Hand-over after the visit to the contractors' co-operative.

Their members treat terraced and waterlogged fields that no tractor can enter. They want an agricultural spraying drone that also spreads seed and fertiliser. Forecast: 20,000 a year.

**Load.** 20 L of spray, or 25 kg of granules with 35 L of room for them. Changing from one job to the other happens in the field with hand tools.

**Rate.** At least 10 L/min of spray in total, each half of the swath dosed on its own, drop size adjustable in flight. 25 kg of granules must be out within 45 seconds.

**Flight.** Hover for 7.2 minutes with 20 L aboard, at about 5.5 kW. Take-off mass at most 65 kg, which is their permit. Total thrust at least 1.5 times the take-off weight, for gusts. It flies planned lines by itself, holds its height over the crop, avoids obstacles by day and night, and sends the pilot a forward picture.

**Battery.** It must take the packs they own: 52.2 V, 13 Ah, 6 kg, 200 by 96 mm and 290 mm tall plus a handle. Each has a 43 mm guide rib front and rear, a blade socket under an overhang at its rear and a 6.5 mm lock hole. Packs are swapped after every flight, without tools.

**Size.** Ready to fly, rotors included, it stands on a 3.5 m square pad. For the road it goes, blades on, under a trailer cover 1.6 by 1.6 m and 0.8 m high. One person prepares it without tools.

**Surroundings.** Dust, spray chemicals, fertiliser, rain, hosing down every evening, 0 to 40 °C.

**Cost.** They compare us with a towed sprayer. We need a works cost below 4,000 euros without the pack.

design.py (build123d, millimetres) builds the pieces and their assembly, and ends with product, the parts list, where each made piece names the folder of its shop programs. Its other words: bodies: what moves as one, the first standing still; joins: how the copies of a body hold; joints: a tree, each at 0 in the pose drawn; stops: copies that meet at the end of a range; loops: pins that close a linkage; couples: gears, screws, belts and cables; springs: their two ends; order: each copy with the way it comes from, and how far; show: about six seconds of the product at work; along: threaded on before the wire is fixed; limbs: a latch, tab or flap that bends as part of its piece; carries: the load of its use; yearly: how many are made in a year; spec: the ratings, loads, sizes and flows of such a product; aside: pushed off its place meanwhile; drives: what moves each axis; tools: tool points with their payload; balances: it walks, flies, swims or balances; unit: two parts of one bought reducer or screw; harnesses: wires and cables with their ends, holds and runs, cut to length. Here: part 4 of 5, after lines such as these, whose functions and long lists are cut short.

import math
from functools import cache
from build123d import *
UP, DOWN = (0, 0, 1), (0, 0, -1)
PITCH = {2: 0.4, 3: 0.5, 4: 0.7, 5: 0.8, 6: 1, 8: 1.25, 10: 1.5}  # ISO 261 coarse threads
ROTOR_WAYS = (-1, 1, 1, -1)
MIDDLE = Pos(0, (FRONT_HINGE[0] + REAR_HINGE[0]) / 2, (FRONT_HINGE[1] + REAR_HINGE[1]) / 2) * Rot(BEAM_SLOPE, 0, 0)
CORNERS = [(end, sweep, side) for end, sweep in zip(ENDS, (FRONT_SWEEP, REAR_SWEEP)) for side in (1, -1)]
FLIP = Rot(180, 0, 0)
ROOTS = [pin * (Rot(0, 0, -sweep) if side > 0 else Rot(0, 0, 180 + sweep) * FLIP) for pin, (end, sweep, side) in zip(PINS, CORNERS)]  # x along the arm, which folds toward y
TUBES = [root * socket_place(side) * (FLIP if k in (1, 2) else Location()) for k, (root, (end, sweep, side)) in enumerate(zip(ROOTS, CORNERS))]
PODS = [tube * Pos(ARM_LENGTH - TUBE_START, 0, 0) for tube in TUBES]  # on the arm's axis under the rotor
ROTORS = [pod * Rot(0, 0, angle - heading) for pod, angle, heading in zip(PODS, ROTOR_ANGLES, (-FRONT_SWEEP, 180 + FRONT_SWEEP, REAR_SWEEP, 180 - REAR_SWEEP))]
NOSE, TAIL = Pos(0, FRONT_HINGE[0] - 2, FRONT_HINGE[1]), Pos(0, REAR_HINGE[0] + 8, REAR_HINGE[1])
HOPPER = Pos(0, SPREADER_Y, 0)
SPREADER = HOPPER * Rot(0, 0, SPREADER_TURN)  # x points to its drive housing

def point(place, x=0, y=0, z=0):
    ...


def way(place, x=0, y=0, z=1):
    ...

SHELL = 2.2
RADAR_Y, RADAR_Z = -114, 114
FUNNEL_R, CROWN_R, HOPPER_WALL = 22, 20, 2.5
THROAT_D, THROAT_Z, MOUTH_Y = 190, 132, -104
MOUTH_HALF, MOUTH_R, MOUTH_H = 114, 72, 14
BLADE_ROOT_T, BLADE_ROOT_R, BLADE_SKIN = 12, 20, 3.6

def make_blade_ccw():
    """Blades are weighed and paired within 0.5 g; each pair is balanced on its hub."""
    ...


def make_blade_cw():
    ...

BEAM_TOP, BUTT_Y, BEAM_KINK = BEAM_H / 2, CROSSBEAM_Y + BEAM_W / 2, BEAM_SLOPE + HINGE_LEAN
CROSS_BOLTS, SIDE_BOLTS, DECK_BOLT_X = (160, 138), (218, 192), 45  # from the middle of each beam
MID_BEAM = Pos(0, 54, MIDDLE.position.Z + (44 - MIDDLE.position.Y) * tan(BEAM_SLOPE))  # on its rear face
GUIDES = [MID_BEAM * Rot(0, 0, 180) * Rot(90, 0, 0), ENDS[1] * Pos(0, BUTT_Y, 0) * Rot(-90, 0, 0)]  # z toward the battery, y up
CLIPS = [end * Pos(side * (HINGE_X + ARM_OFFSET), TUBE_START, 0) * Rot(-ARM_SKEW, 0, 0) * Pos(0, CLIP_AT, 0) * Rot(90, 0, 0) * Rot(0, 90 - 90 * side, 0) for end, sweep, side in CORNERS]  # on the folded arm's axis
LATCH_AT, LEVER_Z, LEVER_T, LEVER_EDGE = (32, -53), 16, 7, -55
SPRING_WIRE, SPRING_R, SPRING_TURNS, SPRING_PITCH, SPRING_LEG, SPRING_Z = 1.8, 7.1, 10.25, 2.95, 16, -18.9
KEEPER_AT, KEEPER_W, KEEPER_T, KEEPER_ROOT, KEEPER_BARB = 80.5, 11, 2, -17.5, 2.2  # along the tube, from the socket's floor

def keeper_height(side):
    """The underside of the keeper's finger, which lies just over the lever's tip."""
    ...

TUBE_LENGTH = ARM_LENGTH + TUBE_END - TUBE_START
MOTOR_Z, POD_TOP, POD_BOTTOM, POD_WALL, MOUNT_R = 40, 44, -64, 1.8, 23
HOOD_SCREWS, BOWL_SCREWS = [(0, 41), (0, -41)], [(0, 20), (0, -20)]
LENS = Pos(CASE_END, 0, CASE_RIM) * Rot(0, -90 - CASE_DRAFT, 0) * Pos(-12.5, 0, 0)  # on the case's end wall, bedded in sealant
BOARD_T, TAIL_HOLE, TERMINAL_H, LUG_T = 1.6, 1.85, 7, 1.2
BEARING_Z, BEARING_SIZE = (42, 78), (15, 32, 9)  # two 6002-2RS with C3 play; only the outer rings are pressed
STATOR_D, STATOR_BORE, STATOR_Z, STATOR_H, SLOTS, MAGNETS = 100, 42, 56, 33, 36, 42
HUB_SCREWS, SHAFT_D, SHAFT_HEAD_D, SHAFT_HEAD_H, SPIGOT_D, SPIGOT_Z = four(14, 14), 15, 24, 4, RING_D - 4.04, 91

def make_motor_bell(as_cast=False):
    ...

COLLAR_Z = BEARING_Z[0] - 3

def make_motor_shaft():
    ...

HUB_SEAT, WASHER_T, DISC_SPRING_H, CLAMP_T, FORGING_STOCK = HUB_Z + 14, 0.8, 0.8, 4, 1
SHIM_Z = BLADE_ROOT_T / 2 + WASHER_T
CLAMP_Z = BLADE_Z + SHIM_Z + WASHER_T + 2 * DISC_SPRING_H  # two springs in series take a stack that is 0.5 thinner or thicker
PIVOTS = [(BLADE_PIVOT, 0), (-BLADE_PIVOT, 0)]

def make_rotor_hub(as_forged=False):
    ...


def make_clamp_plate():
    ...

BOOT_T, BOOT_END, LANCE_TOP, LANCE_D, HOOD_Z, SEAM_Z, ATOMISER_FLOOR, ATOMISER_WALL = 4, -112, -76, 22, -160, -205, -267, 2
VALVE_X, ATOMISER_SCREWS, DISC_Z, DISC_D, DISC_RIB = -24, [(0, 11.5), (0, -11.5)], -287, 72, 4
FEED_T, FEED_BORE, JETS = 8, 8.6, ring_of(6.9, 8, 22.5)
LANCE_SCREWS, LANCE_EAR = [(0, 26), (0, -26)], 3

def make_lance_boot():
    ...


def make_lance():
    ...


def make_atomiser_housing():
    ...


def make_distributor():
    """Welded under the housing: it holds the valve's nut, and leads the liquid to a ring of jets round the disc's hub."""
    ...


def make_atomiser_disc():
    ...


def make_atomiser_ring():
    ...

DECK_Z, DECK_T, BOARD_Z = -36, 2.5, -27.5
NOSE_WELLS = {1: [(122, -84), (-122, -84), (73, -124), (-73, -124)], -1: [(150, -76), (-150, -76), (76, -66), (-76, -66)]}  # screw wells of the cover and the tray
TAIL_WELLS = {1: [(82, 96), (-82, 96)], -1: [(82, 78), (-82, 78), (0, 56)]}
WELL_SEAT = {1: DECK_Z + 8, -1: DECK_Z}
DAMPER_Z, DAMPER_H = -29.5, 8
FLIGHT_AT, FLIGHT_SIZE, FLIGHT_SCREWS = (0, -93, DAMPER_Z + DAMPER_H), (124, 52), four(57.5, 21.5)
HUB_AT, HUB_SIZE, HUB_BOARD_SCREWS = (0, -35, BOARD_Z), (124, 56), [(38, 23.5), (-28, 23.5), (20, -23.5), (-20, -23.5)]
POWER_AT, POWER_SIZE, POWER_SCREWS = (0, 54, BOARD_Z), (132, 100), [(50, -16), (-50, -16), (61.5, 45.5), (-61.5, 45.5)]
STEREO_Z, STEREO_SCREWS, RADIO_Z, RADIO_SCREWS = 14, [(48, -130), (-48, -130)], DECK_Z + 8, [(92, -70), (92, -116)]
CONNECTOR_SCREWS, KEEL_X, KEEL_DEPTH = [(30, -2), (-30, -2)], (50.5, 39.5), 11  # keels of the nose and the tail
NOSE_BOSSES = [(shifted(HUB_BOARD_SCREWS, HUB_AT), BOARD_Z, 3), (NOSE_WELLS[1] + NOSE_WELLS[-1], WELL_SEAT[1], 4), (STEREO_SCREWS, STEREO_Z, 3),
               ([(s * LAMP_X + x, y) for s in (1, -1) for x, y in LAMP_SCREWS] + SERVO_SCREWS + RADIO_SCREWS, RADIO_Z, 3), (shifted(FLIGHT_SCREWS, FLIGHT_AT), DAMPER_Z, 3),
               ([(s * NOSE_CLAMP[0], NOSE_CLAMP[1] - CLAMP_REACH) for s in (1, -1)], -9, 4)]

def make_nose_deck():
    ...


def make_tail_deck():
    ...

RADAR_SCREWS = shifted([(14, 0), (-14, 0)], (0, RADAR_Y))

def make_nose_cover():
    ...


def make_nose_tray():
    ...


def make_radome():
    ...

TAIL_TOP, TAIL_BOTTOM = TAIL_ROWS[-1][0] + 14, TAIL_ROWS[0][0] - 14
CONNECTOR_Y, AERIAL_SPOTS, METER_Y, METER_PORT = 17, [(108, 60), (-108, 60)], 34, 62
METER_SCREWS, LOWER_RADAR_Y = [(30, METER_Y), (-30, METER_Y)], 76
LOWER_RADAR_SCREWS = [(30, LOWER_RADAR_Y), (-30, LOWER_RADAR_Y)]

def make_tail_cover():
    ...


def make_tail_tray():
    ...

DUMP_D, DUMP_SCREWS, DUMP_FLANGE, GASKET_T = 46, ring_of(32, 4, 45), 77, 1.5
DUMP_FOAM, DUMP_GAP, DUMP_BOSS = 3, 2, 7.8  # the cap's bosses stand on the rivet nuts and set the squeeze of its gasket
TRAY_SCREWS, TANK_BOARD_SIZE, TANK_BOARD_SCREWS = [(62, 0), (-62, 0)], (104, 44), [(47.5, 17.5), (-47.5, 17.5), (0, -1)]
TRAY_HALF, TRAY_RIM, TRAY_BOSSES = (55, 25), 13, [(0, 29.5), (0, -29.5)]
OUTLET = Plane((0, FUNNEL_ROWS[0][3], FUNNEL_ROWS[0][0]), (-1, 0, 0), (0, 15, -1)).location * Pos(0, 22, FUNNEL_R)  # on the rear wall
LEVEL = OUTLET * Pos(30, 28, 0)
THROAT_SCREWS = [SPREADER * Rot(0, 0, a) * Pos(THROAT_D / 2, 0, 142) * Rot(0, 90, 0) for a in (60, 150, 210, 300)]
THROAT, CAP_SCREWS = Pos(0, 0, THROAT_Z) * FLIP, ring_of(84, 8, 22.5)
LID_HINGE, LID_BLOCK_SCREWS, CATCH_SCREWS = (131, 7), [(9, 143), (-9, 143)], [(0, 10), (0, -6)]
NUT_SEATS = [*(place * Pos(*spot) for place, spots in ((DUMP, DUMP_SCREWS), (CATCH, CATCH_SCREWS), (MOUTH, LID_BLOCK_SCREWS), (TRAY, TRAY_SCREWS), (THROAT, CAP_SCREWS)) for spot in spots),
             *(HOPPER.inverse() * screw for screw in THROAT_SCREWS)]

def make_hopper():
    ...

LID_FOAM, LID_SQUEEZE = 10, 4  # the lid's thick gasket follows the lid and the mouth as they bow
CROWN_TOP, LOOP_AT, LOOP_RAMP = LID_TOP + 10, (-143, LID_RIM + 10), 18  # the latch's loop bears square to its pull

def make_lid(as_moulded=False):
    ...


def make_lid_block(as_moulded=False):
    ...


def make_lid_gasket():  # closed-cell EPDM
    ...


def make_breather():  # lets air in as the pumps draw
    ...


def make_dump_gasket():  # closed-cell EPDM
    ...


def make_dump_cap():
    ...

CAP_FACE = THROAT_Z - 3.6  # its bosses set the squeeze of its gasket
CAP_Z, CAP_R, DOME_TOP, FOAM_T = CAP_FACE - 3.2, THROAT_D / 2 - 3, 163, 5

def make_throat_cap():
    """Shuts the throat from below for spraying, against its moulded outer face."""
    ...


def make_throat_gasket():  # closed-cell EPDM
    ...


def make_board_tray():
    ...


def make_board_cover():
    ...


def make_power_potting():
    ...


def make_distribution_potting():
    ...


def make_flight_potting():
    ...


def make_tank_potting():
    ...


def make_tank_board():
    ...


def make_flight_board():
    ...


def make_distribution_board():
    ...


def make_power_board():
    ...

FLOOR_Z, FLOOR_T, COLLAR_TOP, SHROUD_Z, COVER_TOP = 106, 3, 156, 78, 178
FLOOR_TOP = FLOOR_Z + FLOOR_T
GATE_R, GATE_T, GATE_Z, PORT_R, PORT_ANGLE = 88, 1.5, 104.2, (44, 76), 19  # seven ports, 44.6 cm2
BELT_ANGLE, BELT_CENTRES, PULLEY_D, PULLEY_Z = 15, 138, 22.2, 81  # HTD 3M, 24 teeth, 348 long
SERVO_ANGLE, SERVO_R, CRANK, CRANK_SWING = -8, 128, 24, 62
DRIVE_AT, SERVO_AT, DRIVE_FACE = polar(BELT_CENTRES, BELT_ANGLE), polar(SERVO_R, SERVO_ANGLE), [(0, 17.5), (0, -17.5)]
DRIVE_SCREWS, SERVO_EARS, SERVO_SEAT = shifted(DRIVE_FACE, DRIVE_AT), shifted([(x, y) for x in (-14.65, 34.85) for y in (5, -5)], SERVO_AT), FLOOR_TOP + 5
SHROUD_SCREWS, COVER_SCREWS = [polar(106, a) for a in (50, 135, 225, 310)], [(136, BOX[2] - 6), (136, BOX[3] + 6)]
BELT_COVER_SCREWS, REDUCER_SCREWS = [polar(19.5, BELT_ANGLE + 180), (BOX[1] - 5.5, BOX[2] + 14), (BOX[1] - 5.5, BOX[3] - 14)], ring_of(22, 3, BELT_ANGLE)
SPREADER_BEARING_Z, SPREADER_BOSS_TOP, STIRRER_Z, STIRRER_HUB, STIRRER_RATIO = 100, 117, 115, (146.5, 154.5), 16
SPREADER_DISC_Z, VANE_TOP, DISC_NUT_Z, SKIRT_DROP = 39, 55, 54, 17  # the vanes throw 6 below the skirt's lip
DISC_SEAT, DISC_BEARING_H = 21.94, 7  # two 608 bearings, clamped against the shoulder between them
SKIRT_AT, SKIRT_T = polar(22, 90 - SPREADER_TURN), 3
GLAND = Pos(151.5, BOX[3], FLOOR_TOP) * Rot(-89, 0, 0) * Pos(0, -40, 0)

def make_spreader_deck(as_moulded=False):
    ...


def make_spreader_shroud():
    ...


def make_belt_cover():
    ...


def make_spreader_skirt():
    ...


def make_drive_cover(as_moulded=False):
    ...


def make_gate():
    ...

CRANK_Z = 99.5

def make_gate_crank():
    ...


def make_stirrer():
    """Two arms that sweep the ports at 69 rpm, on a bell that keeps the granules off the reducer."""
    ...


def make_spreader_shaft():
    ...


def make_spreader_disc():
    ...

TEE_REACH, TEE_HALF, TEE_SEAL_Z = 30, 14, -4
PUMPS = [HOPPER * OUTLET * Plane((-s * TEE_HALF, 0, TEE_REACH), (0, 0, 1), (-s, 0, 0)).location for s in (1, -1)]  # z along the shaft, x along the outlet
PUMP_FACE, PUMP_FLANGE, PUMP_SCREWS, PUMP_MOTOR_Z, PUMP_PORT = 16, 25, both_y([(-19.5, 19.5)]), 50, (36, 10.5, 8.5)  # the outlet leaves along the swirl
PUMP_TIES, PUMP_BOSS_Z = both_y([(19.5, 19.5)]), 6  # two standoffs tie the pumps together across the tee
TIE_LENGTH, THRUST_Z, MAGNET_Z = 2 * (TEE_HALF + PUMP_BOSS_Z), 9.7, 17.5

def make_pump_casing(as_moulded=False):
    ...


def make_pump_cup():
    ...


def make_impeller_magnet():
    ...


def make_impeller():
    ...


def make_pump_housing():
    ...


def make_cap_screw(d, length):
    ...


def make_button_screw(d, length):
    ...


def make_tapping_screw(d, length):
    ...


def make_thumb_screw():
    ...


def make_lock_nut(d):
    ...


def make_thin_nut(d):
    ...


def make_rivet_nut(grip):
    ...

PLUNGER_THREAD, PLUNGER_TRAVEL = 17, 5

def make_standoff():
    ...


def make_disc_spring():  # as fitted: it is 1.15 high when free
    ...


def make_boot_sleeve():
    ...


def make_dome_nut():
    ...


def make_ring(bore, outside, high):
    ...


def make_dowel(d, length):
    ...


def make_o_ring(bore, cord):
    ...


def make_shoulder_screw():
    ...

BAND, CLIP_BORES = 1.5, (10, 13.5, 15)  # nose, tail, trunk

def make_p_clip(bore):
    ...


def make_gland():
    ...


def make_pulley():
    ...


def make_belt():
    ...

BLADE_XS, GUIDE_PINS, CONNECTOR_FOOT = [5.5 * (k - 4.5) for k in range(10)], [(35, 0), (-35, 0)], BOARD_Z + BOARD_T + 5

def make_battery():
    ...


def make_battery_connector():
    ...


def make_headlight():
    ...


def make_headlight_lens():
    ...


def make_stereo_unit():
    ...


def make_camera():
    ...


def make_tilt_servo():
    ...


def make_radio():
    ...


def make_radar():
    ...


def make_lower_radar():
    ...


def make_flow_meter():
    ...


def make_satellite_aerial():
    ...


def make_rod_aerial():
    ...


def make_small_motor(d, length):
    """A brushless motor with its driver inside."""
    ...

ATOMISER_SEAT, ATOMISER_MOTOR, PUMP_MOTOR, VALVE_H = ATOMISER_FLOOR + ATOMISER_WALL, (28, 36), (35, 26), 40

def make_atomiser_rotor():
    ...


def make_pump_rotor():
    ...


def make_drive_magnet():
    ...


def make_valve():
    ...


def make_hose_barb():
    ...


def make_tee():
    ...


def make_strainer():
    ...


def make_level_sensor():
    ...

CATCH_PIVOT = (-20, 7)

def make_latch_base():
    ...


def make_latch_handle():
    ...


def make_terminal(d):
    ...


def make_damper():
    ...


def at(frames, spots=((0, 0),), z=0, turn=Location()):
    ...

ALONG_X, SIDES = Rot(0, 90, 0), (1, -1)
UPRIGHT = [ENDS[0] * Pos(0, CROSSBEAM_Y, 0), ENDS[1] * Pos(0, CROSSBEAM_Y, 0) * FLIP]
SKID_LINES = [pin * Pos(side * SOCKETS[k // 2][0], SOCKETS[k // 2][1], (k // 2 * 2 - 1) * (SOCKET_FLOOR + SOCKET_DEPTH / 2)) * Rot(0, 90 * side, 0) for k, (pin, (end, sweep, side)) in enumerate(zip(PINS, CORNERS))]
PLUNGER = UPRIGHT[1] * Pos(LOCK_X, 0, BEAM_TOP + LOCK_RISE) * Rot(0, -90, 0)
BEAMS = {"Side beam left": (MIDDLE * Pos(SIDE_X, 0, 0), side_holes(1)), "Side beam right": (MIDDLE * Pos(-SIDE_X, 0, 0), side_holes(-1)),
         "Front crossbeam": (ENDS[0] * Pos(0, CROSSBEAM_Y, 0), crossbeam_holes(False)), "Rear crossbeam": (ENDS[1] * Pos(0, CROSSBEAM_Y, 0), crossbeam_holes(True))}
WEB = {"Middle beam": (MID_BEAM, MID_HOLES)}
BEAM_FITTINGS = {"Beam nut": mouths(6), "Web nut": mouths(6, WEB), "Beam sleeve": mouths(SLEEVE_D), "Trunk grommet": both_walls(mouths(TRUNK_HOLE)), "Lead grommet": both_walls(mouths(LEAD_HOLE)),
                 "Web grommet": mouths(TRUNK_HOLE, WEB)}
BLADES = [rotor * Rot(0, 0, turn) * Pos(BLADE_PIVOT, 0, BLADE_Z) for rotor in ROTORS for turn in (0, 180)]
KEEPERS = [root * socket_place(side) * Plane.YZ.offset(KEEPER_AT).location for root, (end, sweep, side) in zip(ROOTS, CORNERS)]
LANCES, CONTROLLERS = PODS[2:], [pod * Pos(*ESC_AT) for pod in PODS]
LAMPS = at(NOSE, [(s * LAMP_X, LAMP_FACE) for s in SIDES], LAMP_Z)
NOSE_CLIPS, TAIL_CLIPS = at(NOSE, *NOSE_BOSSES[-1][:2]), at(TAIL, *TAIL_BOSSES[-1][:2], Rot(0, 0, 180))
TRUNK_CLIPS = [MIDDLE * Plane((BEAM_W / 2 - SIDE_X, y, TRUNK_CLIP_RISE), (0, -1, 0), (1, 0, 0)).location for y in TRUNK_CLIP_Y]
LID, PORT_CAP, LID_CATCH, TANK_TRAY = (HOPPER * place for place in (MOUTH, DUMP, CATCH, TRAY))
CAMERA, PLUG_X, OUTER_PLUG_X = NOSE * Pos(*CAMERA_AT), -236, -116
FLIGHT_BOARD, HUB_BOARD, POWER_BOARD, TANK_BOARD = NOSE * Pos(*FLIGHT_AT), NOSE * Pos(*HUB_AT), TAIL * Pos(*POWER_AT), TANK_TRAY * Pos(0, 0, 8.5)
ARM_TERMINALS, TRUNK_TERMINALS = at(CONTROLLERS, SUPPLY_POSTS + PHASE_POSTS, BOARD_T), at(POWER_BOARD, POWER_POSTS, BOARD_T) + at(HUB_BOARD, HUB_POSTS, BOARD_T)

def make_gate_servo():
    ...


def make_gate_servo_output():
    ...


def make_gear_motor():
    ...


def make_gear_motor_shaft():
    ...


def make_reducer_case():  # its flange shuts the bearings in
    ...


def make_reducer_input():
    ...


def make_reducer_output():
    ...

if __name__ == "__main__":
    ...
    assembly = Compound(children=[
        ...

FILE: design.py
        *[place * make_ring(15.1, 18, 27) for place in at(ROTORS, z=BEARING_Z[0] + BEARING_SIZE[2])],  # Motor spacer
        *[place * make_motor_bell() for place in ROTORS],  # Motor bell
        *[place * make_motor_shaft() for place in ROTORS],  # Motor shaft
        *[place * make_ring(15.1, 20, 3) for place in at(ROTORS, z=COLLAR_Z)],  # Shaft collar
        *[place * make_ring(10.5, 20, 2) for place in at(ROTORS, z=COLLAR_Z - 2)],  # Shaft washer
        *[place * make_lock_nut(10) for place in at(ROTORS, z=COLLAR_Z - 2, turn=FLIP)],  # Shaft nut
        *[place * make_rotor_hub() for place in ROTORS],  # Rotor hub
        *[place * make_clamp_plate() for place in at(ROTORS, z=CLAMP_Z)],  # Clamp plate
        *[place * make_cap_screw(5, 45) for place in at(ROTORS, HUB_SCREWS, CLAMP_Z + CLAMP_T)],  # Hub screw
        *[place * make_shoulder_screw() for place in at(ROTORS, PIVOTS, HUB_SEAT)],  # Blade bolt
        *[place * make_ring(10.5, 30, WASHER_T) for place in [blade * Pos(0, 0, z) for blade in BLADES for z in (-BLADE_ROOT_T / 2 - WASHER_T, BLADE_ROOT_T / 2)]],  # Blade washer
        *[place * make_ring(10.5, 30, WASHER_T) for place in at(BLADES, z=SHIM_Z)],  # Blade shim
        *[place * make_disc_spring() for place in [seat * turn for seat in at(BLADES, z=SHIM_Z + WASHER_T) for turn in (Location(), Pos(0, 0, 2 * DISC_SPRING_H) * FLIP)]],  # Blade spring
        *[place * make_blade_ccw() for place in BLADES[2:6]],  # Blade ccw
        *[place * make_blade_cw() for place in BLADES[:2] + BLADES[6:]],  # Blade cw
        *[place * make_rod_aerial() for place in PODS[:2]],  # Rod aerial
        *[place * make_lance_boot() for place in LANCES],  # Lance boot
        *[place * make_boot_sleeve() for place in at(LANCES, BOWL_SCREWS, POD_BOTTOM - BOOT_T)],  # Boot sleeve
        *[place * make_lance() for place in LANCES],  # Lance
        *[place * make_atomiser_housing() for place in LANCES],  # Atomiser housing
        *[place * make_small_motor(*ATOMISER_MOTOR) for place in at(LANCES, z=ATOMISER_SEAT)],  # Atomiser motor
        *[place * make_atomiser_rotor() for place in LANCES],  # Atomiser rotor
        *[place * make_distributor() for place in at(LANCES, z=ATOMISER_FLOOR)],  # Distributor
        *[place * make_button_screw(3, 16) for place in at(LANCES, ATOMISER_SCREWS, ATOMISER_FLOOR - FEED_T, FLIP)],  # Atomiser screw
        *[place * make_valve() for place in at(LANCES, [(VALVE_X, 0)], ATOMISER_SEAT)],  # Valve
        *[place * make_thin_nut(8) for place in at(LANCES, [(VALVE_X, 0)], ATOMISER_FLOOR, FLIP * Rot(0, 0, 30))],  # Valve nut
        *[place * make_tapping_screw(2.9, 9.5) for place in at(LANCES, LANCE_SCREWS, SEAM_Z - LANCE_EAR, FLIP)],  # Lance screw
        *[place * make_atomiser_disc() for place in at(LANCES, z=DISC_Z)],  # Atomiser disc
        *[place * make_atomiser_ring() for place in at(LANCES, z=DISC_Z + 2 + DISC_RIB)],  # Atomiser ring
        *[place * make_dome_nut() for place in at(LANCES, z=DISC_Z, turn=FLIP)],  # Disc nut
        NOSE * make_nose_deck(),  # Nose deck-1
        TAIL * make_tail_deck(),  # Tail deck-1
        *[place * make_cap_screw(5, 70) for place in at(UPRIGHT, [(s * DECK_BOLT_X, 0) for s in SIDES], BEAM_TOP)],  # Deck bolt
        NOSE * make_nose_cover(),  # Nose cover-1
        NOSE * make_nose_tray(),  # Nose tray-1
        TAIL * make_tail_cover(),  # Tail cover-1
        TAIL * make_tail_tray(),  # Tail tray-1
        *[place * make_button_screw(4, 10) for place in at(NOSE, NOSE_WELLS[1], WELL_SEAT[1] + SHELL)],  # Nose cover screw
        *[place * make_button_screw(4, 10) for place in at(NOSE, NOSE_WELLS[-1], DECK_Z - SHELL, FLIP)],  # Nose tray screw
        *[place * make_button_screw(4, 10) for place in at(TAIL, TAIL_WELLS[1], WELL_SEAT[1] + SHELL)],  # Tail cover screw
        *[place * make_button_screw(4, 10) for place in at(TAIL, TAIL_WELLS[-1], DECK_Z - SHELL, FLIP)],  # Tail tray screw
        FLIGHT_BOARD * make_flight_board(),  # Flight board-1
        FLIGHT_BOARD * make_flight_potting(),  # Flight potting-1
        HUB_BOARD * make_distribution_board(),  # Distribution board-1
        HUB_BOARD * make_distribution_potting(),  # Distribution potting-1
        POWER_BOARD * make_power_board(),  # Power board-1
        POWER_BOARD * make_power_potting(),  # Power potting-1
        *[place * make_button_screw(3, 8) for place in at(HUB_BOARD, HUB_BOARD_SCREWS, BOARD_T) + at(POWER_BOARD, POWER_SCREWS, BOARD_T)],  # Board screw
        *[place * make_damper() for place in at(FLIGHT_BOARD, FLIGHT_SCREWS, -DAMPER_H)],  # Damper
        *[place * make_button_screw(3, 5) for place in at(FLIGHT_BOARD, FLIGHT_SCREWS, BOARD_T)],  # Damper screw
        *[place * make_terminal(5) for place in TRUNK_TERMINALS],  # Trunk terminal
        *[place * make_cap_screw(5, 8) for place in at(TRUNK_TERMINALS, z=TERMINAL_H + 1.5 * LUG_T)],  # Trunk terminal screw
        *[place * make_headlight() for place in LAMPS],  # Headlight
        *[place * make_headlight_lens() for place in at([lamp * Rot(90, 0, 0) for lamp in LAMPS], [(0, 20), (0, -20)])],  # Headlight lens
        NOSE * make_stereo_unit(),  # Stereo unit-1
        NOSE * make_tilt_servo(),  # Tilt servo-1
        CAMERA * Pos(10, 0, 0) * ALONG_X * make_dowel(4.8, 13.9),  # Tilt servo output-1
        CAMERA * make_camera(),  # Camera-1
        NOSE * make_radio(),  # Radio-1
        *[place * make_button_screw(3, 8) for place in [*at(NOSE, NOSE_BOSSES[3][0], RADIO_Z + 3), *at(NOSE, STEREO_SCREWS, STEREO_Z + 3)]],  # Unit screw
        *[place * make_p_clip(CLIP_BORES[0]) for place in NOSE_CLIPS],  # Nose clip
        *[place * make_p_clip(CLIP_BORES[1]) for place in TAIL_CLIPS],  # Tail clip
        *[place * make_button_screw(4, 10) for place in at(NOSE_CLIPS + TAIL_CLIPS, z=BAND)],  # Cable screw
        *[place * make_radar() for place in at(NOSE, [(0, RADAR_Y)], RADAR_Z)],  # Radar
        *[place * make_button_screw(3, 8) for place in at(NOSE, RADAR_SCREWS, RADAR_Z - SHELL, FLIP)],  # Radar screw
        *[place * make_radome() for place in at(NOSE, [(0, RADAR_Y)], RADAR_Z)],  # Radome
        TAIL * Pos(0, CONNECTOR_Y, 0) * make_battery_connector(),  # Battery connector-1
        *[place * make_button_screw(4, 12) for place in at(TAIL, CONNECTOR_SCREWS, CONNECTOR_FOOT)],  # Connector screw
        *[place * make_satellite_aerial() for place in at(TAIL, AERIAL_SPOTS, TAIL_TOP)],  # Satellite aerial
        *[place * make_thin_nut(12) for place in at(TAIL, AERIAL_SPOTS, TAIL_TOP - SHELL, FLIP)],  # Aerial nut
        TAIL * Pos(0, METER_Y, TAIL_BOTTOM) * make_flow_meter(),  # Flow meter-1
        TAIL * Pos(0, LOWER_RADAR_Y, TAIL_BOTTOM) * make_lower_radar(),  # Lower radar-1
        *[place * make_button_screw(3, 8) for place in at(TAIL, METER_SCREWS + LOWER_RADAR_SCREWS, TAIL_BOTTOM + SHELL)],  # Meter screw
        Location() * make_battery(),  # Battery-1
        HOPPER * make_hopper(),  # Hopper-1
        LID * make_lid(),  # Lid-1
        LID * make_lid_block(),  # Lid block-1
        *[place * make_lid_gasket() for place in at(LID, z=MOUTH_H - LID_SQUEEZE)],  # Lid gasket
        LID * Pos(-27.5, *LID_HINGE) * ALONG_X * make_dowel(4, 55),  # Lid pin-1
        *[place * make_breather() for place in at(LID, z=CROWN_TOP)],  # Breather
        *[place * make_rivet_nut(HOPPER_WALL) for place in [HOPPER * seat for seat in NUT_SEATS]],  # Rivet nut
        *[place * make_button_screw(4, 12) for place in at(LID, LID_BLOCK_SCREWS, 3)],  # Block screw
        LID_CATCH * make_latch_base(),  # Latch base-1
        LID_CATCH * make_latch_handle(),  # Latch handle-1
        *[place * make_button_screw(4, 12) for place in at(LID_CATCH, CATCH_SCREWS, 2.5)],  # Catch screw
        PORT_CAP * make_dump_gasket(),  # Dump gasket-1
        *[place * make_dump_cap() for place in at(PORT_CAP, z=DUMP_GAP)],  # Dump cap
        *[place * make_button_screw(4, 12) for place in at(PORT_CAP, DUMP_SCREWS, DUMP_GAP + 3)],  # Dump screw
        HOPPER * make_throat_cap(),  # Throat cap-1
        *[place * make_throat_gasket() for place in at(HOPPER, z=(THROAT_Z + CAP_FACE - FOAM_T) / 2)],  # Throat gasket
        *[place * make_button_screw(4, 16) for place in at(HOPPER * THROAT, CAP_SCREWS, THROAT_Z - CAP_Z)],  # Throat cap screw
        TANK_TRAY * make_board_tray(),  # Board tray-1
        TANK_BOARD * make_tank_board(),  # Tank board-1
        TANK_BOARD * make_tank_potting(),  # Tank potting-1
        *[place * make_button_screw(4, 12) for place in at(TANK_TRAY, TRAY_SCREWS, 3)],  # Tray screw
        *[place * make_tapping_screw(2.9, 8) for place in at(TANK_TRAY, TANK_BOARD_SCREWS, 8.5 + BOARD_T)],  # Tank board screw
        TANK_TRAY * make_board_cover(),  # Board cover-1
        *[place * make_tapping_screw(2.9, 8) for place in at(TANK_TRAY, TRAY_BOSSES, TRAY_RIM + 2)],  # Board cover screw
        HOPPER * OUTLET * make_tee(),  # Tee-1
        *[place * make_o_ring(15.5, 2) for place in at(PUMPS, z=TEE_SEAL_Z)],  # Tee seal
        *[place * make_strainer() for place in at(HOPPER * OUTLET, z=-HOPPER_WALL, turn=FLIP)],  # Strainer
        HOPPER * LEVEL * make_level_sensor(),  # Level sensor-1
        *[place * make_thin_nut(12) for place in at(HOPPER * LEVEL, z=-HOPPER_WALL, turn=FLIP)],  # Level nut
        *[place * make_pump_casing() for place in PUMPS],  # Pump casing
        *[place * make_pump_cup() for place in PUMPS],  # Pump cup
        *[place * make_impeller() for place in PUMPS],  # Impeller
        *[place * make_pump_housing() for place in PUMPS],  # Pump housing
        *[place * make_o_ring(40, 1.5) for place in at(PUMPS, z=PUMP_FACE + 0.575)],  # Pump seal
        *[place * make_dowel(4, 32) for place in at(PUMPS, z=5)],  # Pump spindle
        *[place * make_ring(4.1, 9, 1) for place in at(PUMPS, z=THRUST_Z)],  # Thrust washer
        *[place * make_standoff() for place in at(PUMPS[0], PUMP_TIES, PUMP_BOSS_Z, FLIP)],  # Pump tie
        *[place * make_cap_screw(3, 22) for place in at(PUMPS, PUMP_TIES, PUMP_FACE + 6)],  # Tie screw
        *[place * make_impeller_magnet() for place in PUMPS],  # Impeller magnet
        *[place * make_drive_magnet() for place in PUMPS],  # Drive magnet
        *[place * make_small_motor(*PUMP_MOTOR) for place in at(PUMPS, z=PUMP_MOTOR_Z)],  # Pump motor
        *[place * make_pump_rotor() for place in at(PUMPS, z=PUMP_MOTOR_Z)],  # Pump rotor
        *[place * make_button_screw(3, 8) for place in at(PUMPS, ATOMISER_SCREWS, PUMP_MOTOR_Z - 2, FLIP)],  # Pump motor screw
        *[place * make_tapping_screw(2.9, 16) for place in at(PUMPS, PUMP_SCREWS, PUMP_FACE + 6)],  # Pump screw
        *[place * make_hose_barb() for place in [pump * Pos(*PUMP_PORT) * ALONG_X for pump in PUMPS]],  # Hose barb
        SPREADER * make_spreader_deck(),  # Spreader deck-1
        SPREADER * make_spreader_shroud(),  # Spreader shroud-1
        SPREADER * make_drive_cover(),  # Drive cover-1
        SPREADER * make_spreader_skirt(),  # Spreader skirt-1
        SPREADER * make_spreader_disc(),  # Spreader disc-1
        *[place * make_gate() for place in at(SPREADER, z=GATE_Z)],  # Gate
        SPREADER * make_stirrer(),  # Stirrer-1
        *[place * make_ring(4.3, 12, 1) for place in at(SPREADER, z=STIRRER_HUB[1])],  # Stirrer washer
        *[place * make_button_screw(4, 10) for place in at(SPREADER, z=STIRRER_HUB[1] + 1)],  # Stirrer screw
        SPREADER * make_reducer_case(),  # Reducer case-1
        SPREADER * make_reducer_input(),  # Reducer input-1
        SPREADER * make_reducer_output(),  # Reducer output-1
        *[place * make_tapping_screw(2.9, 9.5) for place in at(SPREADER, REDUCER_SCREWS, SPREADER_BOSS_TOP + 3)],  # Reducer screw
        SPREADER * make_belt_cover(),  # Belt cover-1
        *[place * make_tapping_screw(2.9, 9.5) for place in at(SPREADER, BELT_COVER_SCREWS, SHROUD_Z, FLIP)],  # Belt cover screw
        SPREADER * make_spreader_shaft(),  # Spreader shaft-1
        *[place * make_gate_crank() for place in at(SPREADER, [SERVO_AT], 0, Rot(0, 0, SERVO_ANGLE + 180 + CRANK_SWING))],  # Gate crank
        *[place * make_ring(12.6, 22, 7) for place in [SPREADER * Pos(0, 0, SPREADER_BEARING_Z + z) for z in (10, 0)]],  # Disc bearing outer
        *[place * make_ring(8, 12.5, 7) for place in [SPREADER * Pos(0, 0, SPREADER_BEARING_Z + z) for z in (10, 0)]],  # Disc bearing inner
        *[place * make_ring(8.2, 12, 3) for place in [SPREADER * Pos(0, 0, z) for z in (SPREADER_BEARING_Z + DISC_BEARING_H, SPREADER_BEARING_Z - 3)]],  # Disc spacer
        *[place * make_lock_nut(8) for place in at(SPREADER, z=DISC_NUT_Z, turn=FLIP)],  # Spreader nut
        *[place * make_pulley() for place in at(SPREADER, [(0, 0), DRIVE_AT], PULLEY_Z)],  # Pulley
        *[place * make_belt() for place in at(SPREADER, z=PULLEY_Z + 1.5, turn=Rot(0, 0, BELT_ANGLE))],  # Belt
        *[place * make_gear_motor() for place in at(SPREADER, [DRIVE_AT], FLOOR_TOP)],  # Gear motor
        *[place * make_gear_motor_shaft() for place in at(SPREADER, [DRIVE_AT], FLOOR_TOP)],  # Gear motor shaft
        *[place * make_button_screw(4, 10) for place in at(SPREADER, DRIVE_SCREWS, FLOOR_Z, FLIP)],  # Drive screw
        *[place * make_gate_servo() for place in at(SPREADER, [SERVO_AT], SERVO_SEAT)],  # Gate servo
        *[place * make_gate_servo_output() for place in at(SPREADER, [SERVO_AT], CRANK_Z + 1.6, Rot(0, 0, SERVO_ANGLE + 180 + CRANK_SWING))],  # Gate servo output
        *[place * make_tapping_screw(3.5, 9.5) for place in at(SPREADER, SERVO_EARS, SERVO_SEAT + 2.5)],  # Servo screw
        *[place * make_button_screw(3, 6) for place in at(SPREADER, [SERVO_AT], CRANK_Z, FLIP)],  # Crank screw
        *[place * make_tapping_screw(3.5, 13) for place in at(SPREADER, SHROUD_SCREWS, FLOOR_TOP)],  # Shroud screw
        *[place * make_tapping_screw(3.5, 13) for place in at(SPREADER, SHROUD_SCREWS, SHROUD_Z - SKIRT_T, FLIP)],  # Skirt screw
        *[place * make_tapping_screw(3.5, 13) for place in at(SPREADER, COVER_SCREWS, FLOOR_TOP + 3)],  # Drive cover screw
        *[place * make_thumb_screw() for place in at(THROAT_SCREWS, z=3.5)],  # Throat screw
        SPREADER * GLAND * make_gland(),  # Gland-1
        *[place * make_thin_nut(12) for place in at(SPREADER * GLAND, z=-SHELL, turn=FLIP * Rot(0, 0, 30))],  # Gland nut
    ])

# ---------------------------------------------------------------- product
DIE_CAST, STAINLESS = "aluminium A380", "stainless steel 304"
NYLON = "PA6-GF30"
BLACK, GREY, COATED, ANODISED = "#1e1f22 plastic", "#3b3c41 plastic", "#222326 paint", "#2a2b2f anodised"
ARMS = ("front left", "front right", "rear left", "rear right")
FOLDS = [90 + sweep for end, sweep, side in CORNERS]
LATCH_OPEN, KEEPER_OPEN, BLADE_FOLD, BLADE_TRAIL, LID_OPEN = -15, 7, 90, (41, -41, 0, 0), 100


def made(folder, material, finish, **more):
    return {"folder": folder, "material": material, "finish": finish, **more}


def standard(name):
    return {"bought": name, "finish": "stainless steel", "material": "stainless steel"}


def unit(name, grams, finish, material="plastic", **more):
    return {"bought": name, "grams": grams, "finish": finish, "material": material, **more}


def male(d, z0, z1, pitch=None):
    return {"male": True, "d": d, "pitch": pitch or PITCH[d], "from": [0, 0, z0], "to": [0, 0, z1]}


def females(d, spots, z0, z1, pitch=None):
    return [{"male": False, "d": d, "pitch": pitch or PITCH[d], "from": [x, y, z0], "to": [x, y, z1]} for x, y in spots]


RIVET_NUT = unit("sealed blind rivet nut M4, countersunk, grip 1.5 to 3", 2, "stainless steel", "stainless steel", set=True, threads=females(4, [(0, 0)], -0.2, -12))
REDUCER = "sealed planetary reducer 36 mm, 16:1, 3 N m, flanged, hollow input 8 with flat, double-D output 8 x 6"
RESIN = "two-part silicone potting resin, soft"


def of(name, k=0, each=1):
    """The copies of a piece that belong to the k-th unit."""
    return [f"{name}-{k * each + n + 1}" for n in range(each)]


def all_of(k, *names):
    return [copy for name in names for copy in (of(name, k) if isinstance(name, str) else of(name[0], k, name[1]))]


def root_of(k):
    return f"Root fitting {ARMS[k].split()[1]}-{k // 2 + 1}"


def keeper_of(k):
    return f"Keeper {ARMS[k].split()[1]}-{k // 2 + 1}"


def lens_of(k):
    return f"{('Red', 'Green')[k // 2]} lens-{k % 2 + 1}"


def plug_of(k):
    return f"{('Aerial', 'Hose')[k // 2]} plug-{k % 2 + 1}"


def blades_of(k):
    return of("Blade ccw" if ROTOR_WAYS[k] > 0 else "Blade cw", k // 2, 2)


def put(copies, frame=None, toward=UP, travel=60):
    step = {"put": [copies] if isinstance(copies, str) else copies}
    return step if frame is None else {**step, "from": way(frame, *toward), "travel": travel}


def put_along(copies, frame, *moves):
    return {**put(copies), "path": [[round(v, 3) for v in (frame * Pos(*move)).position - frame.position] for move in moves]}


def group(name, *steps):
    return {"group": name, "steps": list(steps)}


def potted(name, frame, *soldered, travel=60):
    """A board takes its heavy contacts, is potted, and goes in as a module."""
    module = f"{name.lower()} module"
    return group(module, put(f"{name} board-1"), *(put(copy, frame) for copy in soldered), {"put": [f"{name} potting-1"], "in_place": "poured"}), put(f"@{module}", frame, UP, travel)


def hinge(name, on, frame, spot=(0, 0, 0), axis=UP, **more):
    return {"name": name, "type": "hinge", "on": on, "moves": name, "at": point(frame, *spot), "axis": way(frame, *axis), **more}


def parked(k):
    """The rotor turned across its arm, with both blades folded toward the root."""
    x, y, z = way(PODS[k].inverse() * ROTORS[k], 1, 0, 0)
    half_turns, turn = divmod(round(180 + BLADE_TRAIL[k] - math.degrees(math.atan2(y, x))), 180)
    fold = SIDES[half_turns % 2] * BLADE_FOLD
    return {f"{ARMS[k]} rotor": turn - 90, f"{ARMS[k]} blade 1": fold, f"{ARMS[k]} blade 2": -fold}


WORLD = Location()
bodies, joins, joints, stops, springs, drives, limbs, arm_steps = {"frame": ["Middle beam-1"]}, [], [], [], [], [], [], []

for k, corner in enumerate(ARMS):
    n, arm, latch, rotor, root, tube, pod, head = k + 1, f"{corner} arm", f"{corner} latch", f"{corner} rotor", ROOTS[k], TUBES[k], PODS[k], ROTORS[k]
    outers, inners = of("Motor bearing outer", k, 2), of("Motor bearing inner", k, 2)
    bodies[arm] = [root_of(k), keeper_of(k), lens_of(k), plug_of(k), *outers, *all_of(k, ("Hinge bush", 2), "Latch pin", "Latch spring", "Arm tube", ("Arm rivet", 3), ("Rivet mandrel", 3), "Cable plug", "Motor mount", "Cradle", ("Clamp screw", 4),
                   "Window grommet", "Case gasket", "Phase seal", ("Arm terminal", 5), ("Arm terminal screw", 5),
                   "Controller case", "Controller board", "Thermal pad", ("Controller screw", 4), ("Case screw", 4), ("Lens screw", 2), "Pod hood", "Pod bowl", ("Hood screw", 2), ("Bowl screw", 2),
                   "Motor base", ("Motor screw", 4), "Stator")]
    bodies[latch] = all_of(k, "Latch lever", "Latch set screw")
    bodies[rotor] = inners + all_of(k, "Magnet ring", "Motor bell", "Motor shaft", "Motor spacer", "Shaft collar", "Shaft washer", "Shaft nut", "Rotor hub", "Clamp plate", ("Hub screw", 4), ("Blade bolt", 2), ("Blade washer", 4),
                                    ("Blade shim", 2), ("Blade spring", 4))
    finger, lifted = keeper_height(SIDES[k % 2]), {f"{corner} keeper": KEEPER_OPEN}
    limbs.append({"name": f"{corner} keeper", "of": keeper_of(k), "box": [[-50, finger - 2.5, -KEEPER_W], [KEEPER_ROOT, finger + 10, KEEPER_W]],
                  "at": point(KEEPERS[k], KEEPER_ROOT, finger + KEEPER_T / 2), "axis": way(KEEPERS[k], *DOWN), "range": [0, KEEPER_OPEN]})
    first = {**lifted, latch: LATCH_OPEN, **parked(k)}
    if k > 1:  # the front arm on the same side folds first
        first |= {f"{ARMS[k - 2]} keeper": KEEPER_OPEN, f"{ARMS[k - 2]} latch": LATCH_OPEN, **parked(k - 2), f"{ARMS[k - 2]} arm": FOLDS[k - 2]}
    joints += [hinge(arm, "frame", root, range=[0, FOLDS[k]], after=first, holds_by=[f"Latch lever-{n}", f"Catch pin-{n}"]),  # folded, its clip springs open and holds it
               hinge(latch, arm, root, (*LATCH_AT, 0), range=[LATCH_OPEN, 0], after=lifted), hinge(rotor, arm, pod, (0, 0, STATOR_Z))]
    for i, blade in enumerate(blades_of(k)):
        bodies[f"{corner} blade {i + 1}"] = [blade]
        joints.append(hinge(f"{corner} blade {i + 1}", rotor, BLADES[2 * k + i], range=[-BLADE_FOLD, BLADE_FOLD], holds_by=[f"Blade washer-{4 * k + 2 * i + 2}", blade]))  # pressed with 225 N
        stops += [{"joint": f"{corner} blade {i + 1}", "at": s * BLADE_FOLD, "between": [blade, f"Rotor hub-{n}"]} for s in SIDES]
    stops += [{"joint": arm, "at": 0, "between": [root_of(k), f"Catch pin-{n}"]}, {"joint": latch, "at": 0, "between": [f"Latch lever-{n}", f"Catch pin-{n}"]}]
    springs.append({"copy": f"Latch spring-{n}", "from": [arm, point(root, LATCH_AT[0] + SPRING_R, LATCH_AT[1] + SPRING_LEG, SPRING_Z)],
                    "to": [latch, point(root, LATCH_AT[0] - SPRING_LEG, LATCH_AT[1] - SPRING_R, SPRING_Z + SPRING_TURNS * SPRING_PITCH)]})
    drives.append({"joint": rotor, "by": [f"Stator-{n}", f"Magnet ring-{n}"], "rated": 8, "peak": 20, "speed": 15000})  # 140 N take 1570 rpm and 6.8 N m, 260 N take 2150 rpm and 13 N m
    joins += [[pin, f"{level} bracket {corner}-1", "press"] for level in ("Upper", "Lower") for pin in (f"Catch pin-{n}", f"Frame dowel-{n}", f"Frame dowel-{n + 4}")]
    joins += [[bush, root_of(k), "press"] for bush in of("Hinge bush", k, 2)] + [[ring, f"Motor base-{n}", "press"] for ring in outers]
    joins += [[f"Latch pin-{n}", root_of(k), "press"], [f"Arm tube-{n}", root_of(k), "glue"], [keeper_of(k), f"Arm tube-{n}", "glue"], [f"Cable plug-{n}", f"Arm tube-{n}", "press"], [f"Stator-{n}", f"Motor base-{n}", "glue"],
              [f"Magnet ring-{n}", f"Motor bell-{n}", "glue"], [f"Thermal pad-{n}", f"Controller case-{n}", "glue"], [f"Motor shaft-{n}", f"Motor bell-{n}", "press"]]
    joins += [[plug_of(k), f"Arm tube-{n}", "press"], [f"Window grommet-{n}", f"Cradle-{n}", "glue"], *([seal, f"Controller case-{n}", "glue"] for seal in all_of(k, "Case gasket", "Phase seal")),
              *([terminal, f"Controller board-{n}", "solder"] for terminal in of("Arm terminal", k, 5))]
    if k < 2:
        bodies[arm].append(f"Rod aerial-{n}")
        below, last = [put(f"Rod aerial-{n}", pod, DOWN)], []
    else:
        i, m, atomiser = k - 2, k - 1, f"{corner} atomiser"
        bodies[arm] += all_of(i, "Lance boot", "Lance", "Atomiser housing", "Distributor", "Atomiser motor", ("Atomiser screw", 2), "Valve", "Valve nut", ("Lance screw", 2), ("Boot sleeve", 2))
        bodies[atomiser] = all_of(i, "Atomiser rotor", "Atomiser disc", "Atomiser ring", "Disc nut")
        joints.append(hinge(atomiser, arm, pod, (0, 0, ATOMISER_SEAT)))
        drives.append({"joint": atomiser, "by": all_of(i, "Atomiser motor", "Atomiser rotor"), "rated": 0.035, "peak": 0.08, "speed": 90000})  # 15000 rpm at 1 L/min, 4000 rpm at 6 L/min
        joins += [[f"Lance-{m}", f"Lance boot-{m}", "glue"], [f"Atomiser ring-{m}", f"Atomiser disc-{m}", "weld"], [f"Distributor-{m}", f"Atomiser housing-{m}", "weld"]]  # welded ultrasonically
        below = [group(f"{corner} lance", put(f"Lance-{m}"), put(f"Lance boot-{m}", pod), put(of("Boot sleeve", i, 2), pod, DOWN, 15)), put(f"@{corner} lance", pod, DOWN)]
        last = [group(atomiser, put(f"Distributor-{m}"), put(f"Valve nut-{m}", pod), put(f"Atomiser housing-{m}", pod), put(f"Valve-{m}", pod, UP, 90),
                      put(all_of(i, "Atomiser motor", "Atomiser rotor"), pod, UP, 100), put(of("Atomiser screw", i, 2), pod, DOWN)), put(f"@{atomiser}", pod, DOWN), put(of("Lance screw", i, 2), pod, DOWN, 90),
                group(f"{corner} disc", put(f"Atomiser disc-{m}"), put(f"Atomiser ring-{m}", pod)), put(f"@{corner} disc", pod, DOWN), put(f"Disc nut-{m}", pod, DOWN)]
    rivets, bushes = [all_of(3 * k + i, "Arm rivet", "Rivet mandrel") for i in range(3)], of("Hinge bush", k, 2)
    joins += [[*rivet, "crimp"] for rivet in rivets]  # the rivets are set wet with sealant; the mandrel breaks off in each
    arm_steps += [group(
        arm, put(root_of(k)), put(bushes[0], root), put(bushes[1], root, DOWN),
        group(f"{corner} lever", put(f"Latch lever-{n}"), put(f"Latch set screw-{n}", root, (-1, 0, 0), 20), put(f"Latch spring-{n}", root, DOWN)),
        put(f"@{corner} lever", root, (0, -1, 0)), put(f"Latch pin-{n}", root, UP, 80),
        put(f"Arm tube-{n}", tube, (1, 0, 0), 100), put(keeper_of(k), tube, (1, 0, 0), TUBE_LENGTH), put(rivets[0], tube, (0, 1, 0), 12), put(rivets[1], tube, (0, -1, 0), 12), put(f"Cable plug-{n}", pod, (1, 0, 0), 260),
        put(plug_of(k), pod, (1, 0, 0), 140), put(f"Motor mount-{n}", pod), put(f"Cradle-{n}", pod, DOWN), put(of("Clamp screw", k, 4), pod, DOWN), put(f"Window grommet-{n}", pod, DOWN),
        put(rivets[2], pod), put(f"Pod hood-{n}", pod), put(of("Hood screw", k, 2), pod),
        group(f"{corner} motor", put(f"Motor base-{n}"), put([outers[1], inners[1]], pod), put(f"Stator-{n}", pod),
              group(f"{corner} bell", put(f"Motor bell-{n}"), put(f"Motor shaft-{n}", pod, UP, 90), put(f"Magnet ring-{n}", pod, DOWN, 80)), put(f"@{corner} bell", pod, UP, 90),
              put(f"Motor spacer-{n}", pod, DOWN), put([outers[0], inners[0]], pod, DOWN), *(put(f"Shaft {name}-{n}", pod, DOWN) for name in ("collar", "washer", "nut"))),
        put(f"@{corner} motor", pod), put(of("Motor screw", k, 4), pod, DOWN, 120),
        group(f"{corner} controller", put(f"Controller case-{n}"), put(f"Thermal pad-{n}", pod),
              group(f"{corner} bridge", put(f"Controller board-{n}"), put(of("Arm terminal", k, 5), pod)), put(f"@{corner} bridge", pod), put(of("Controller screw", k, 4), pod),
              put(f"Phase seal-{n}", pod), put(f"Case gasket-{n}", pod), put(of("Arm terminal screw", k, 5), pod),  # the lugs go under these while the case is held below the cradle
              put(lens_of(k), pod * LENS), put(of("Lens screw", k, 2), pod * LENS)),
        put(f"@{corner} controller", pod, DOWN), put(of("Case screw", k, 4), pod, DOWN), put(f"Pod bowl-{n}", pod, DOWN, 80), *below, put(of("Bowl screw", k, 2), pod, DOWN, 25), *last),
        put_along(f"@{arm}", root, (0, 14, 0), (120, 0, 0)), put(f"Hinge pin-{n}", UPRIGHT[k // 2], UP, 100), *(put(f"Hinge {name}-{n}", UPRIGHT[k // 2], DOWN, 30) for name in ("washer", "nut"))]

pump_steps = []
for i, (pump, frame) in enumerate(zip(("left pump", "right pump"), PUMPS)):
    m = i + 1
    bodies[pump], bodies[f"{pump} impeller"] = all_of(i, "Pump rotor", "Drive magnet"), all_of(i, "Impeller", "Impeller magnet")
    joints += [hinge(pump, "frame", frame, (0, 0, PUMP_MOTOR_Z)), hinge(f"{pump} impeller", "frame", frame, (0, 0, PUMP_FACE))]  # the magnets couple these one to one
    drives.append({"joint": pump, "by": all_of(i, "Pump motor", "Pump rotor"), "rated": 0.06, "peak": 0.15, "speed": 72000})  # vane tips at 21 m/s: 2.2 bar with the valve shut; 6 L/min at 1.5 bar take 0.045 N m
    joins += [[f"Drive magnet-{m}", f"Pump rotor-{m}", "press"], [f"Impeller-{m}", f"Impeller magnet-{m}", "overmould"], [f"Pump spindle-{m}", f"Pump cup-{m}", "press"],
              *([f"Tee seal-{m}", seat, "press"] for seat in ("Tee-1", f"Pump casing-{m}"))]
    pump_steps += [group(
        pump, put(f"Pump cup-{m}"), put(f"Pump spindle-{m}", frame, DOWN), put(f"Pump seal-{m}", frame, DOWN),
        group(f"{pump} wheel", put(f"Impeller magnet-{m}"), put(f"Impeller-{m}", frame, DOWN)),  # it is injected round the magnet
        put(f"@{pump} wheel", frame, DOWN), put(f"Thrust washer-{m}", frame, DOWN), put(f"Pump casing-{m}", frame, DOWN), put(f"Hose barb-{m}", frame, (1, 0, 0)),
        group(f"{pump} drive", put(f"Pump housing-{m}"), put(all_of(i, "Pump motor", "Pump rotor"), frame), put(of("Pump motor screw", i, 2), frame, DOWN), put(f"Drive magnet-{m}", frame, DOWN)),
        put(f"@{pump} drive", frame), put(of("Pump screw", i, 2), frame)),
        put(f"@{pump}", frame, UP, 30), *[put(of("Pump tie", 0, 2), frame, (1, 0, 0), 20)] * (i == 0), put(of("Tie screw", i, 2), frame)]

bodies |= {"camera tilt": ["Camera-1", "Tilt servo output-1"], "lid": ["Lid-1", "Lid gasket-1", "Breather-1"], "lid latch": ["Latch handle-1"], "battery": ["Battery-1"], "gate": ["Gate-1"],
           "battery lock": ["Plunger pin-1"], "gate servo": ["Gate servo output-1", "Gate crank-1", "Crank screw-1"], "spreader motor": ["Gear motor shaft-1", "Pulley-2"],
           "spreader disc": all_of(0, "Spreader shaft", "Spreader disc", "Reducer input", "Pulley", ("Disc spacer", 2), "Spreader nut", ("Disc bearing inner", 2)),
           "stirrer": all_of(0, "Reducer output", "Stirrer", "Stirrer washer", "Stirrer screw")}
joints += [hinge("camera tilt", "frame", CAMERA, (16, 0, 0), (1, 0, 0), range=[-15, 30]),
           hinge("lid latch", "frame", LID_CATCH, (0, *CATCH_PIVOT), (1, 0, 0), range=[0, 35], holds_by=["Latch base-1", "Latch handle-1"]),  # by the unit's own spring
           hinge("lid", "frame", LID, (0, *LID_HINGE), (-1, 0, 0), range=[0, LID_OPEN], after={"lid latch": 35}, holds_by="hand"),
           {"name": "battery", "type": "slide", "on": "frame", "moves": "battery", "at": point(MID_BEAM, 0, 8, 0), "axis": UP, "range": [0, 240], "comes_out": True,
            "after": {"battery lock": PLUNGER_TRAVEL}, "holds_by": "hand"},  # at 0 the plunger locks it
           {"name": "battery lock", "type": "slide", "on": "frame", "moves": "battery lock", "at": point(PLUNGER), "axis": way(PLUNGER), "range": [0, PLUNGER_TRAVEL],
            "holds_by": ["Plunger body-1", "Plunger pin-1"]},
           hinge("spreader motor", "frame", SPREADER, (*DRIVE_AT, FLOOR_TOP)), hinge("spreader disc", "frame", SPREADER, (0, 0, FLOOR_Z)), hinge("stirrer", "frame", SPREADER, (0, 0, STIRRER_HUB[0] - 7)),
           hinge("gate servo", "frame", SPREADER, (*SERVO_AT, FLOOR_Z), DOWN, range=[0, 2 * CRANK_SWING]), hinge("gate", "frame", SPREADER, (0, 0, GATE_Z))]
stops.append({"joint": "battery", "at": 0, "between": ["Battery-1", "Battery guide-1"]})
drives += [{"joint": "camera tilt", "by": ["Tilt servo-1", "Tilt servo output-1"], "rated": 0.06, "peak": 0.18, "speed": 500},
           {"joint": "spreader motor", "by": ["Gear motor-1", "Gear motor shaft-1"], "rated": 1.1, "peak": 2.5, "speed": 6600},  # the open gate passes 0.85 kg/s, which takes 0.95 N m
           {"joint": "gate servo", "by": ["Gate servo-1", "Gate servo output-1"], "rated": 0.7, "peak": 2, "speed": 375}]
joins += [*(["Hopper-1", cell, "rests"] for cell in ("Side load cell-1", "Side load cell-2", "Front load cell-1")),
          ["Breather-1", "Lid-1", "press"], ["Lid pin-1", "Lid block-1", "press"],
          ["Lid gasket-1", "Lid-1", "press"], ["Radome-1", "Nose cover-1", "glue"], ["Camera-1", "Tilt servo output-1", "press"], ["Battery connector-1", "Power board-1", "solder"],
          *([nut, "Hopper-1", "stake"] for nut in of("Rivet nut", 0, len(NUT_SEATS))),  # rivet nuts are pulled up with a mandrel
          *([f"{name} potting-1", f"{name} board-1", "glue"] for name in ("Power", "Distribution", "Flight", "Tank")),
          *([terminal, f"{name} board-1", "solder"] for i, name in enumerate(("Power", "Distribution")) for terminal in of("Trunk terminal", i, 2)),
          ["Pulley-2", "Gear motor shaft-1", "press"], *([ring, "Spreader deck-1", "press"] for ring in of("Disc bearing outer", 0, 2))]

beam_steps = {beam: [put(f"{beam}-1")] for beam in (*WEB, *BEAMS)}
for fitting, seats in BEAM_FITTINGS.items():
    for n, (beam, seat) in enumerate(seats, 1):
        beam_steps[beam].append(put(f"{fitting}-{n}", seat, UP, 8 if "grommet" in fitting else 70))
        joins += [[f"{fitting}-{n}", f"{beam}-1", "stake"]] * ("nut" in fitting)

frame_steps = [*beam_steps["Middle beam"], *(group(beam.lower(), *beam_steps[beam]) for beam in BEAMS)]
for i, s in enumerate(SIDES):
    frame_steps += [put(f"@side beam {('left', 'right')[i]}", WORLD, (s, 0, 0)), put(of("Middle screw", i, 2), WORLD, (s, 0, 0))]
for i, end in enumerate(("front", "rear")):
    for level, toward in (("Lower", DOWN), ("Upper", UP)):
        for k in (2 * i, 2 * i + 1):
            name = f"{level} bracket {ARMS[k]}"
            fittings = [put(of("Lock sensor", k), ROOTS[k], DOWN)] * ((k in (0, 3)) == (level == "Upper")) + [put(of("Catch pin", k), UPRIGHT[i])] * (level == "Lower")
            frame_steps += [group(name.lower(), put(f"{name}-1"), *fittings), put(f"@{name.lower()}", UPRIGHT[i], toward, 90)] if fittings else [put(f"{name}-1", UPRIGHT[i], toward)]
        frame_steps += [put(f"@{end} crossbeam", UPRIGHT[i], UP, 90)] * (level == "Lower")
    frame_steps += [put(of("Frame dowel", i, 2), UPRIGHT[i], UP, 80), put(of("Frame dowel", i + 2, 2), MIDDLE, UP, 80),
                    put(of("Frame bolt", i, 4), UPRIGHT[i], UP, 90), put(of("Frame nut", i, 4), UPRIGHT[i], DOWN), put(of("Frame bolt", i + 2, 4), MIDDLE, UP, 90), put(of("Frame nut", i + 2, 4), MIDDLE, DOWN),
                    put(of("Battery guide", i), GUIDES[i], UP, 30), put(of("Guide screw", i, 2), GUIDES[i], UP, 30)]
frame_steps += [put(["Skid left-1", "Skid right-1"], UPRIGHT[0], DOWN)]
for k in range(4):
    frame_steps += [put(of("Skid bolt", k), SKID_LINES[k]), put(of("Skid nut", k), SKID_LINES[k], DOWN, 20), put(of("Arm clip", k), CLIPS[k], (1, 0, 0)), put(of("Clip screw", k, 2), CLIPS[k], (1, 0, 0))]
frame_steps += [put(of("Side load cell", 0, 2), MIDDLE), put(of("Cell screw", 0, 4), MIDDLE), put("Front load cell-1", UPRIGHT[0]), put(of("Cell screw", 2, 2), UPRIGHT[0]),
                put("Plunger angle-1", UPRIGHT[1]), put(of("Angle screw", 0, 2), UPRIGHT[1]), put(["Plunger body-1", "Plunger pin-1"], PLUNGER, UP, 30), put("Plunger nut-1", PLUNGER, DOWN, 30)]

deck_steps = [put(["Nose deck-1", "Tail deck-1"], WORLD, DOWN), put(of("Deck bolt", 0, 4), UPRIGHT[0], UP, 80), put(of("Damper", 0, 4), WORLD),
              *potted("Flight", WORLD), put(of("Damper screw", 0, 4), WORLD), *potted("Distribution", WORLD, *of("Trunk terminal", 1, 2)),
              *potted("Power", WORLD, "Battery connector-1", *of("Trunk terminal", 0, 2)), put(all_of(0, ("Board screw", 8), ("Connector screw", 2)), WORLD),
              *(put(all_of(i, "Headlight", ("Headlight lens", 2)), WORLD) for i in (0, 1)), put("Radio-1", WORLD),
              group("camera", put(["Tilt servo-1", "Tilt servo output-1"]), put("Camera-1", WORLD, (-1, 0, 0))), put("@camera", WORLD), put(of("Unit screw", 0, 8), WORLD),
              put("Stereo unit-1", WORLD), put(of("Unit screw", 4, 2), WORLD), put(all_of(0, ("Nose clip", 2), ("Tail clip", 2)), WORLD), put(of("Cable screw", 0, 4), WORLD),
              put(of("Trunk terminal screw", 0, 4), WORLD), put(of("Trunk clip", 0, 2), TRUNK_CLIPS[0]), put(of("Trunk screw", 0, 2), TRUNK_CLIPS[0])]

shell_steps = [put("Nose tray-1", WORLD, DOWN, 100), put(of("Nose tray screw", 0, 4), WORLD, DOWN, 80),
               group("radar cover", put("Nose cover-1"), put("Radar-1", WORLD), put(of("Radar screw", 0, 2), WORLD, DOWN, 150), put("Radome-1", WORLD, UP, 100)),
               put("@radar cover", WORLD, UP, 100), put(of("Nose cover screw", 0, 4), WORLD, UP, 120),
               group("meter tray", put("Tail tray-1"), put(["Flow meter-1", "Lower radar-1"], WORLD, DOWN), put(of("Meter screw", 0, 4), WORLD, UP, 90)),
               put("@meter tray", WORLD, DOWN, 100), put(of("Tail tray screw", 0, 3), WORLD, DOWN, 90),
               group("aerial cover", put("Tail cover-1"), put(of("Satellite aerial", 0, 2), WORLD), put(of("Aerial nut", 0, 2), WORLD, DOWN)),
               put("@aerial cover", WORLD, UP, 110), put(of("Tail cover screw", 0, 2), WORLD, UP, 100)]

hopper_steps = [
    put("Hopper-1", WORLD, UP, 400), *(put(of("Rivet nut", i), seat, UP, 20) for i, seat in enumerate(NUT_SEATS)),
    put("Dump gasket-1", PORT_CAP, UP, 20), put("Dump cap-1", PORT_CAP, UP, 20), put(of("Dump screw", 0, 4), PORT_CAP, UP, 20),
    put(["Tee-1", "Level sensor-1"], HOPPER * OUTLET, UP, 40), *(put(of("Tee seal", i), pump, UP, 20) for i, pump in enumerate(PUMPS)),
    put_along("Strainer-1", HOPPER * OUTLET, (0, 0, -30), (0, 100, -100), (0, 370, -30)),
    put_along("Level nut-1", HOPPER * OUTLET, (0, 0, -140), (0, 450, -30)), *pump_steps,
    put("Throat gasket-1", WORLD, DOWN, 20), put("Throat cap-1", WORLD, DOWN), put(of("Throat cap screw", 0, len(CAP_SCREWS)), WORLD, DOWN, 30),
    put("Board tray-1", TANK_TRAY, UP, 30), put(of("Tray screw", 0, 2), TANK_TRAY, UP, 30), *potted("Tank", TANK_TRAY, travel=30), put(of("Tank board screw", 0, 3), TANK_TRAY, UP, 30),
    group("spreader", put("Spreader deck-1"), put(all_of(1, "Disc bearing outer", "Disc bearing inner"), WORLD, DOWN), put("Disc spacer-1", WORLD),
          put(all_of(0, "Disc bearing outer", "Disc bearing inner"), WORLD), put("Spreader shaft-1", WORLD, UP, 120),
          put(all_of(0, "Reducer case", "Reducer input", "Reducer output"), WORLD), put(of("Reducer screw", 0, 3), WORLD), *(put(f"{name}-1", WORLD) for name in ("Stirrer", "Stirrer washer", "Stirrer screw")),
          put(["Gear motor-1", "Gear motor shaft-1"], WORLD), put(of("Drive screw", 0, 2), WORLD, DOWN),
          put(["Gate servo-1", "Gate servo output-1"], WORLD), put(of("Servo screw", 0, 4), WORLD), put("Gate-1", WORLD, DOWN, 80), put("Gate crank-1", WORLD, DOWN), put("Crank screw-1", WORLD, DOWN),
          put("Spreader shroud-1", WORLD, DOWN, 80), put(of("Shroud screw", 0, 4), WORLD), put("Disc spacer-2", WORLD, DOWN, 70),
          group("belt drive", put(of("Pulley", 0, 2)), {"put": ["Belt-1"], "in_place": "wound"}), put("@belt drive", WORLD, DOWN, 70),  # with the motor slid inward
          put("Belt cover-1", WORLD, DOWN), put(of("Belt cover screw", 0, 3), WORLD, DOWN),
          put("Spreader skirt-1", WORLD, DOWN), put(of("Skirt screw", 0, 4), WORLD, DOWN), put("Spreader disc-1", WORLD, DOWN), put("Spreader nut-1", WORLD, DOWN),
          group("gland cover", put("Drive cover-1"), put("Gland-1", SPREADER * GLAND), put("Gland nut-1", SPREADER * GLAND, DOWN, 15)),
          put("@gland cover", WORLD, UP, 80), put(of("Drive cover screw", 0, 2), WORLD, UP, 80)),
    put_along("@spreader", WORLD, (0, 0, -150)), *(put(of("Throat screw", i), screw, UP, 20) for i, screw in enumerate(THROAT_SCREWS)),
    put("Board cover-1", TANK_TRAY, UP, 30), put(of("Board cover screw", 0, 2), TANK_TRAY, UP, 30),
    put("Lid block-1", LID), put(of("Block screw", 0, 2), LID),
    group("hopper lid", put("Lid-1"), put(["Lid gasket-1", "Breather-1"], LID, DOWN)), put("@hopper lid", LID), put("Lid pin-1", LID, (1, 0, 0)),
    put_along(["Latch base-1", "Latch handle-1"], LID_CATCH, (0, 3, 0), (0, 0, 30)), put(of("Catch screw", 0, 2), LID_CATCH, UP, 30)]

rotor_steps = []
for k, head in enumerate(ROTORS):
    washers, cones = of("Blade washer", k, 4), of("Blade spring", k, 4)
    rotor_steps += [put(copies, head) for copies in (of("Rotor hub", k), washers[::2], blades_of(k), washers[1::2], of("Blade shim", k, 2), cones[::2], cones[1::2], of("Clamp plate", k),
                                                     of("Hub screw", k, 4), of("Blade bolt", k, 2))]

# ---------------------------------------------------------------- wiring
# Battery 52.2 V > power board > rear arms (XT90), trunk (M5 lugs) to the distribution board > front arms (XT90), and tank board (5 A fuse).
# Each board makes its own low voltages with 100 V converters; the flight controller takes 5 V from two of them.
# The motors have a CAN bus of their own, and a pulse wire each in reserve; a second bus joins the other boards and the sensors.
# Each controller board drives its rotor motor, and at the rear the atomiser and valve (2 A fuse). Liquid: hopper > pump > meter > valve > disc.
POWER, HUB, FLIGHT, TANK = (f"{name} board-1" for name in ("Power", "Distribution", "Flight", "Tank"))
X, Y, BACK, FORE = (1, 0, 0), (0, 1, 0), (-1, 0, 0), (0, -1, 0)
BUS, MOTOR_BUS, DECKS_DONE, TANK_DONE = "CANH CANL", "MCANH MCANL", "Unit screw-10", "Tank board screw-3"
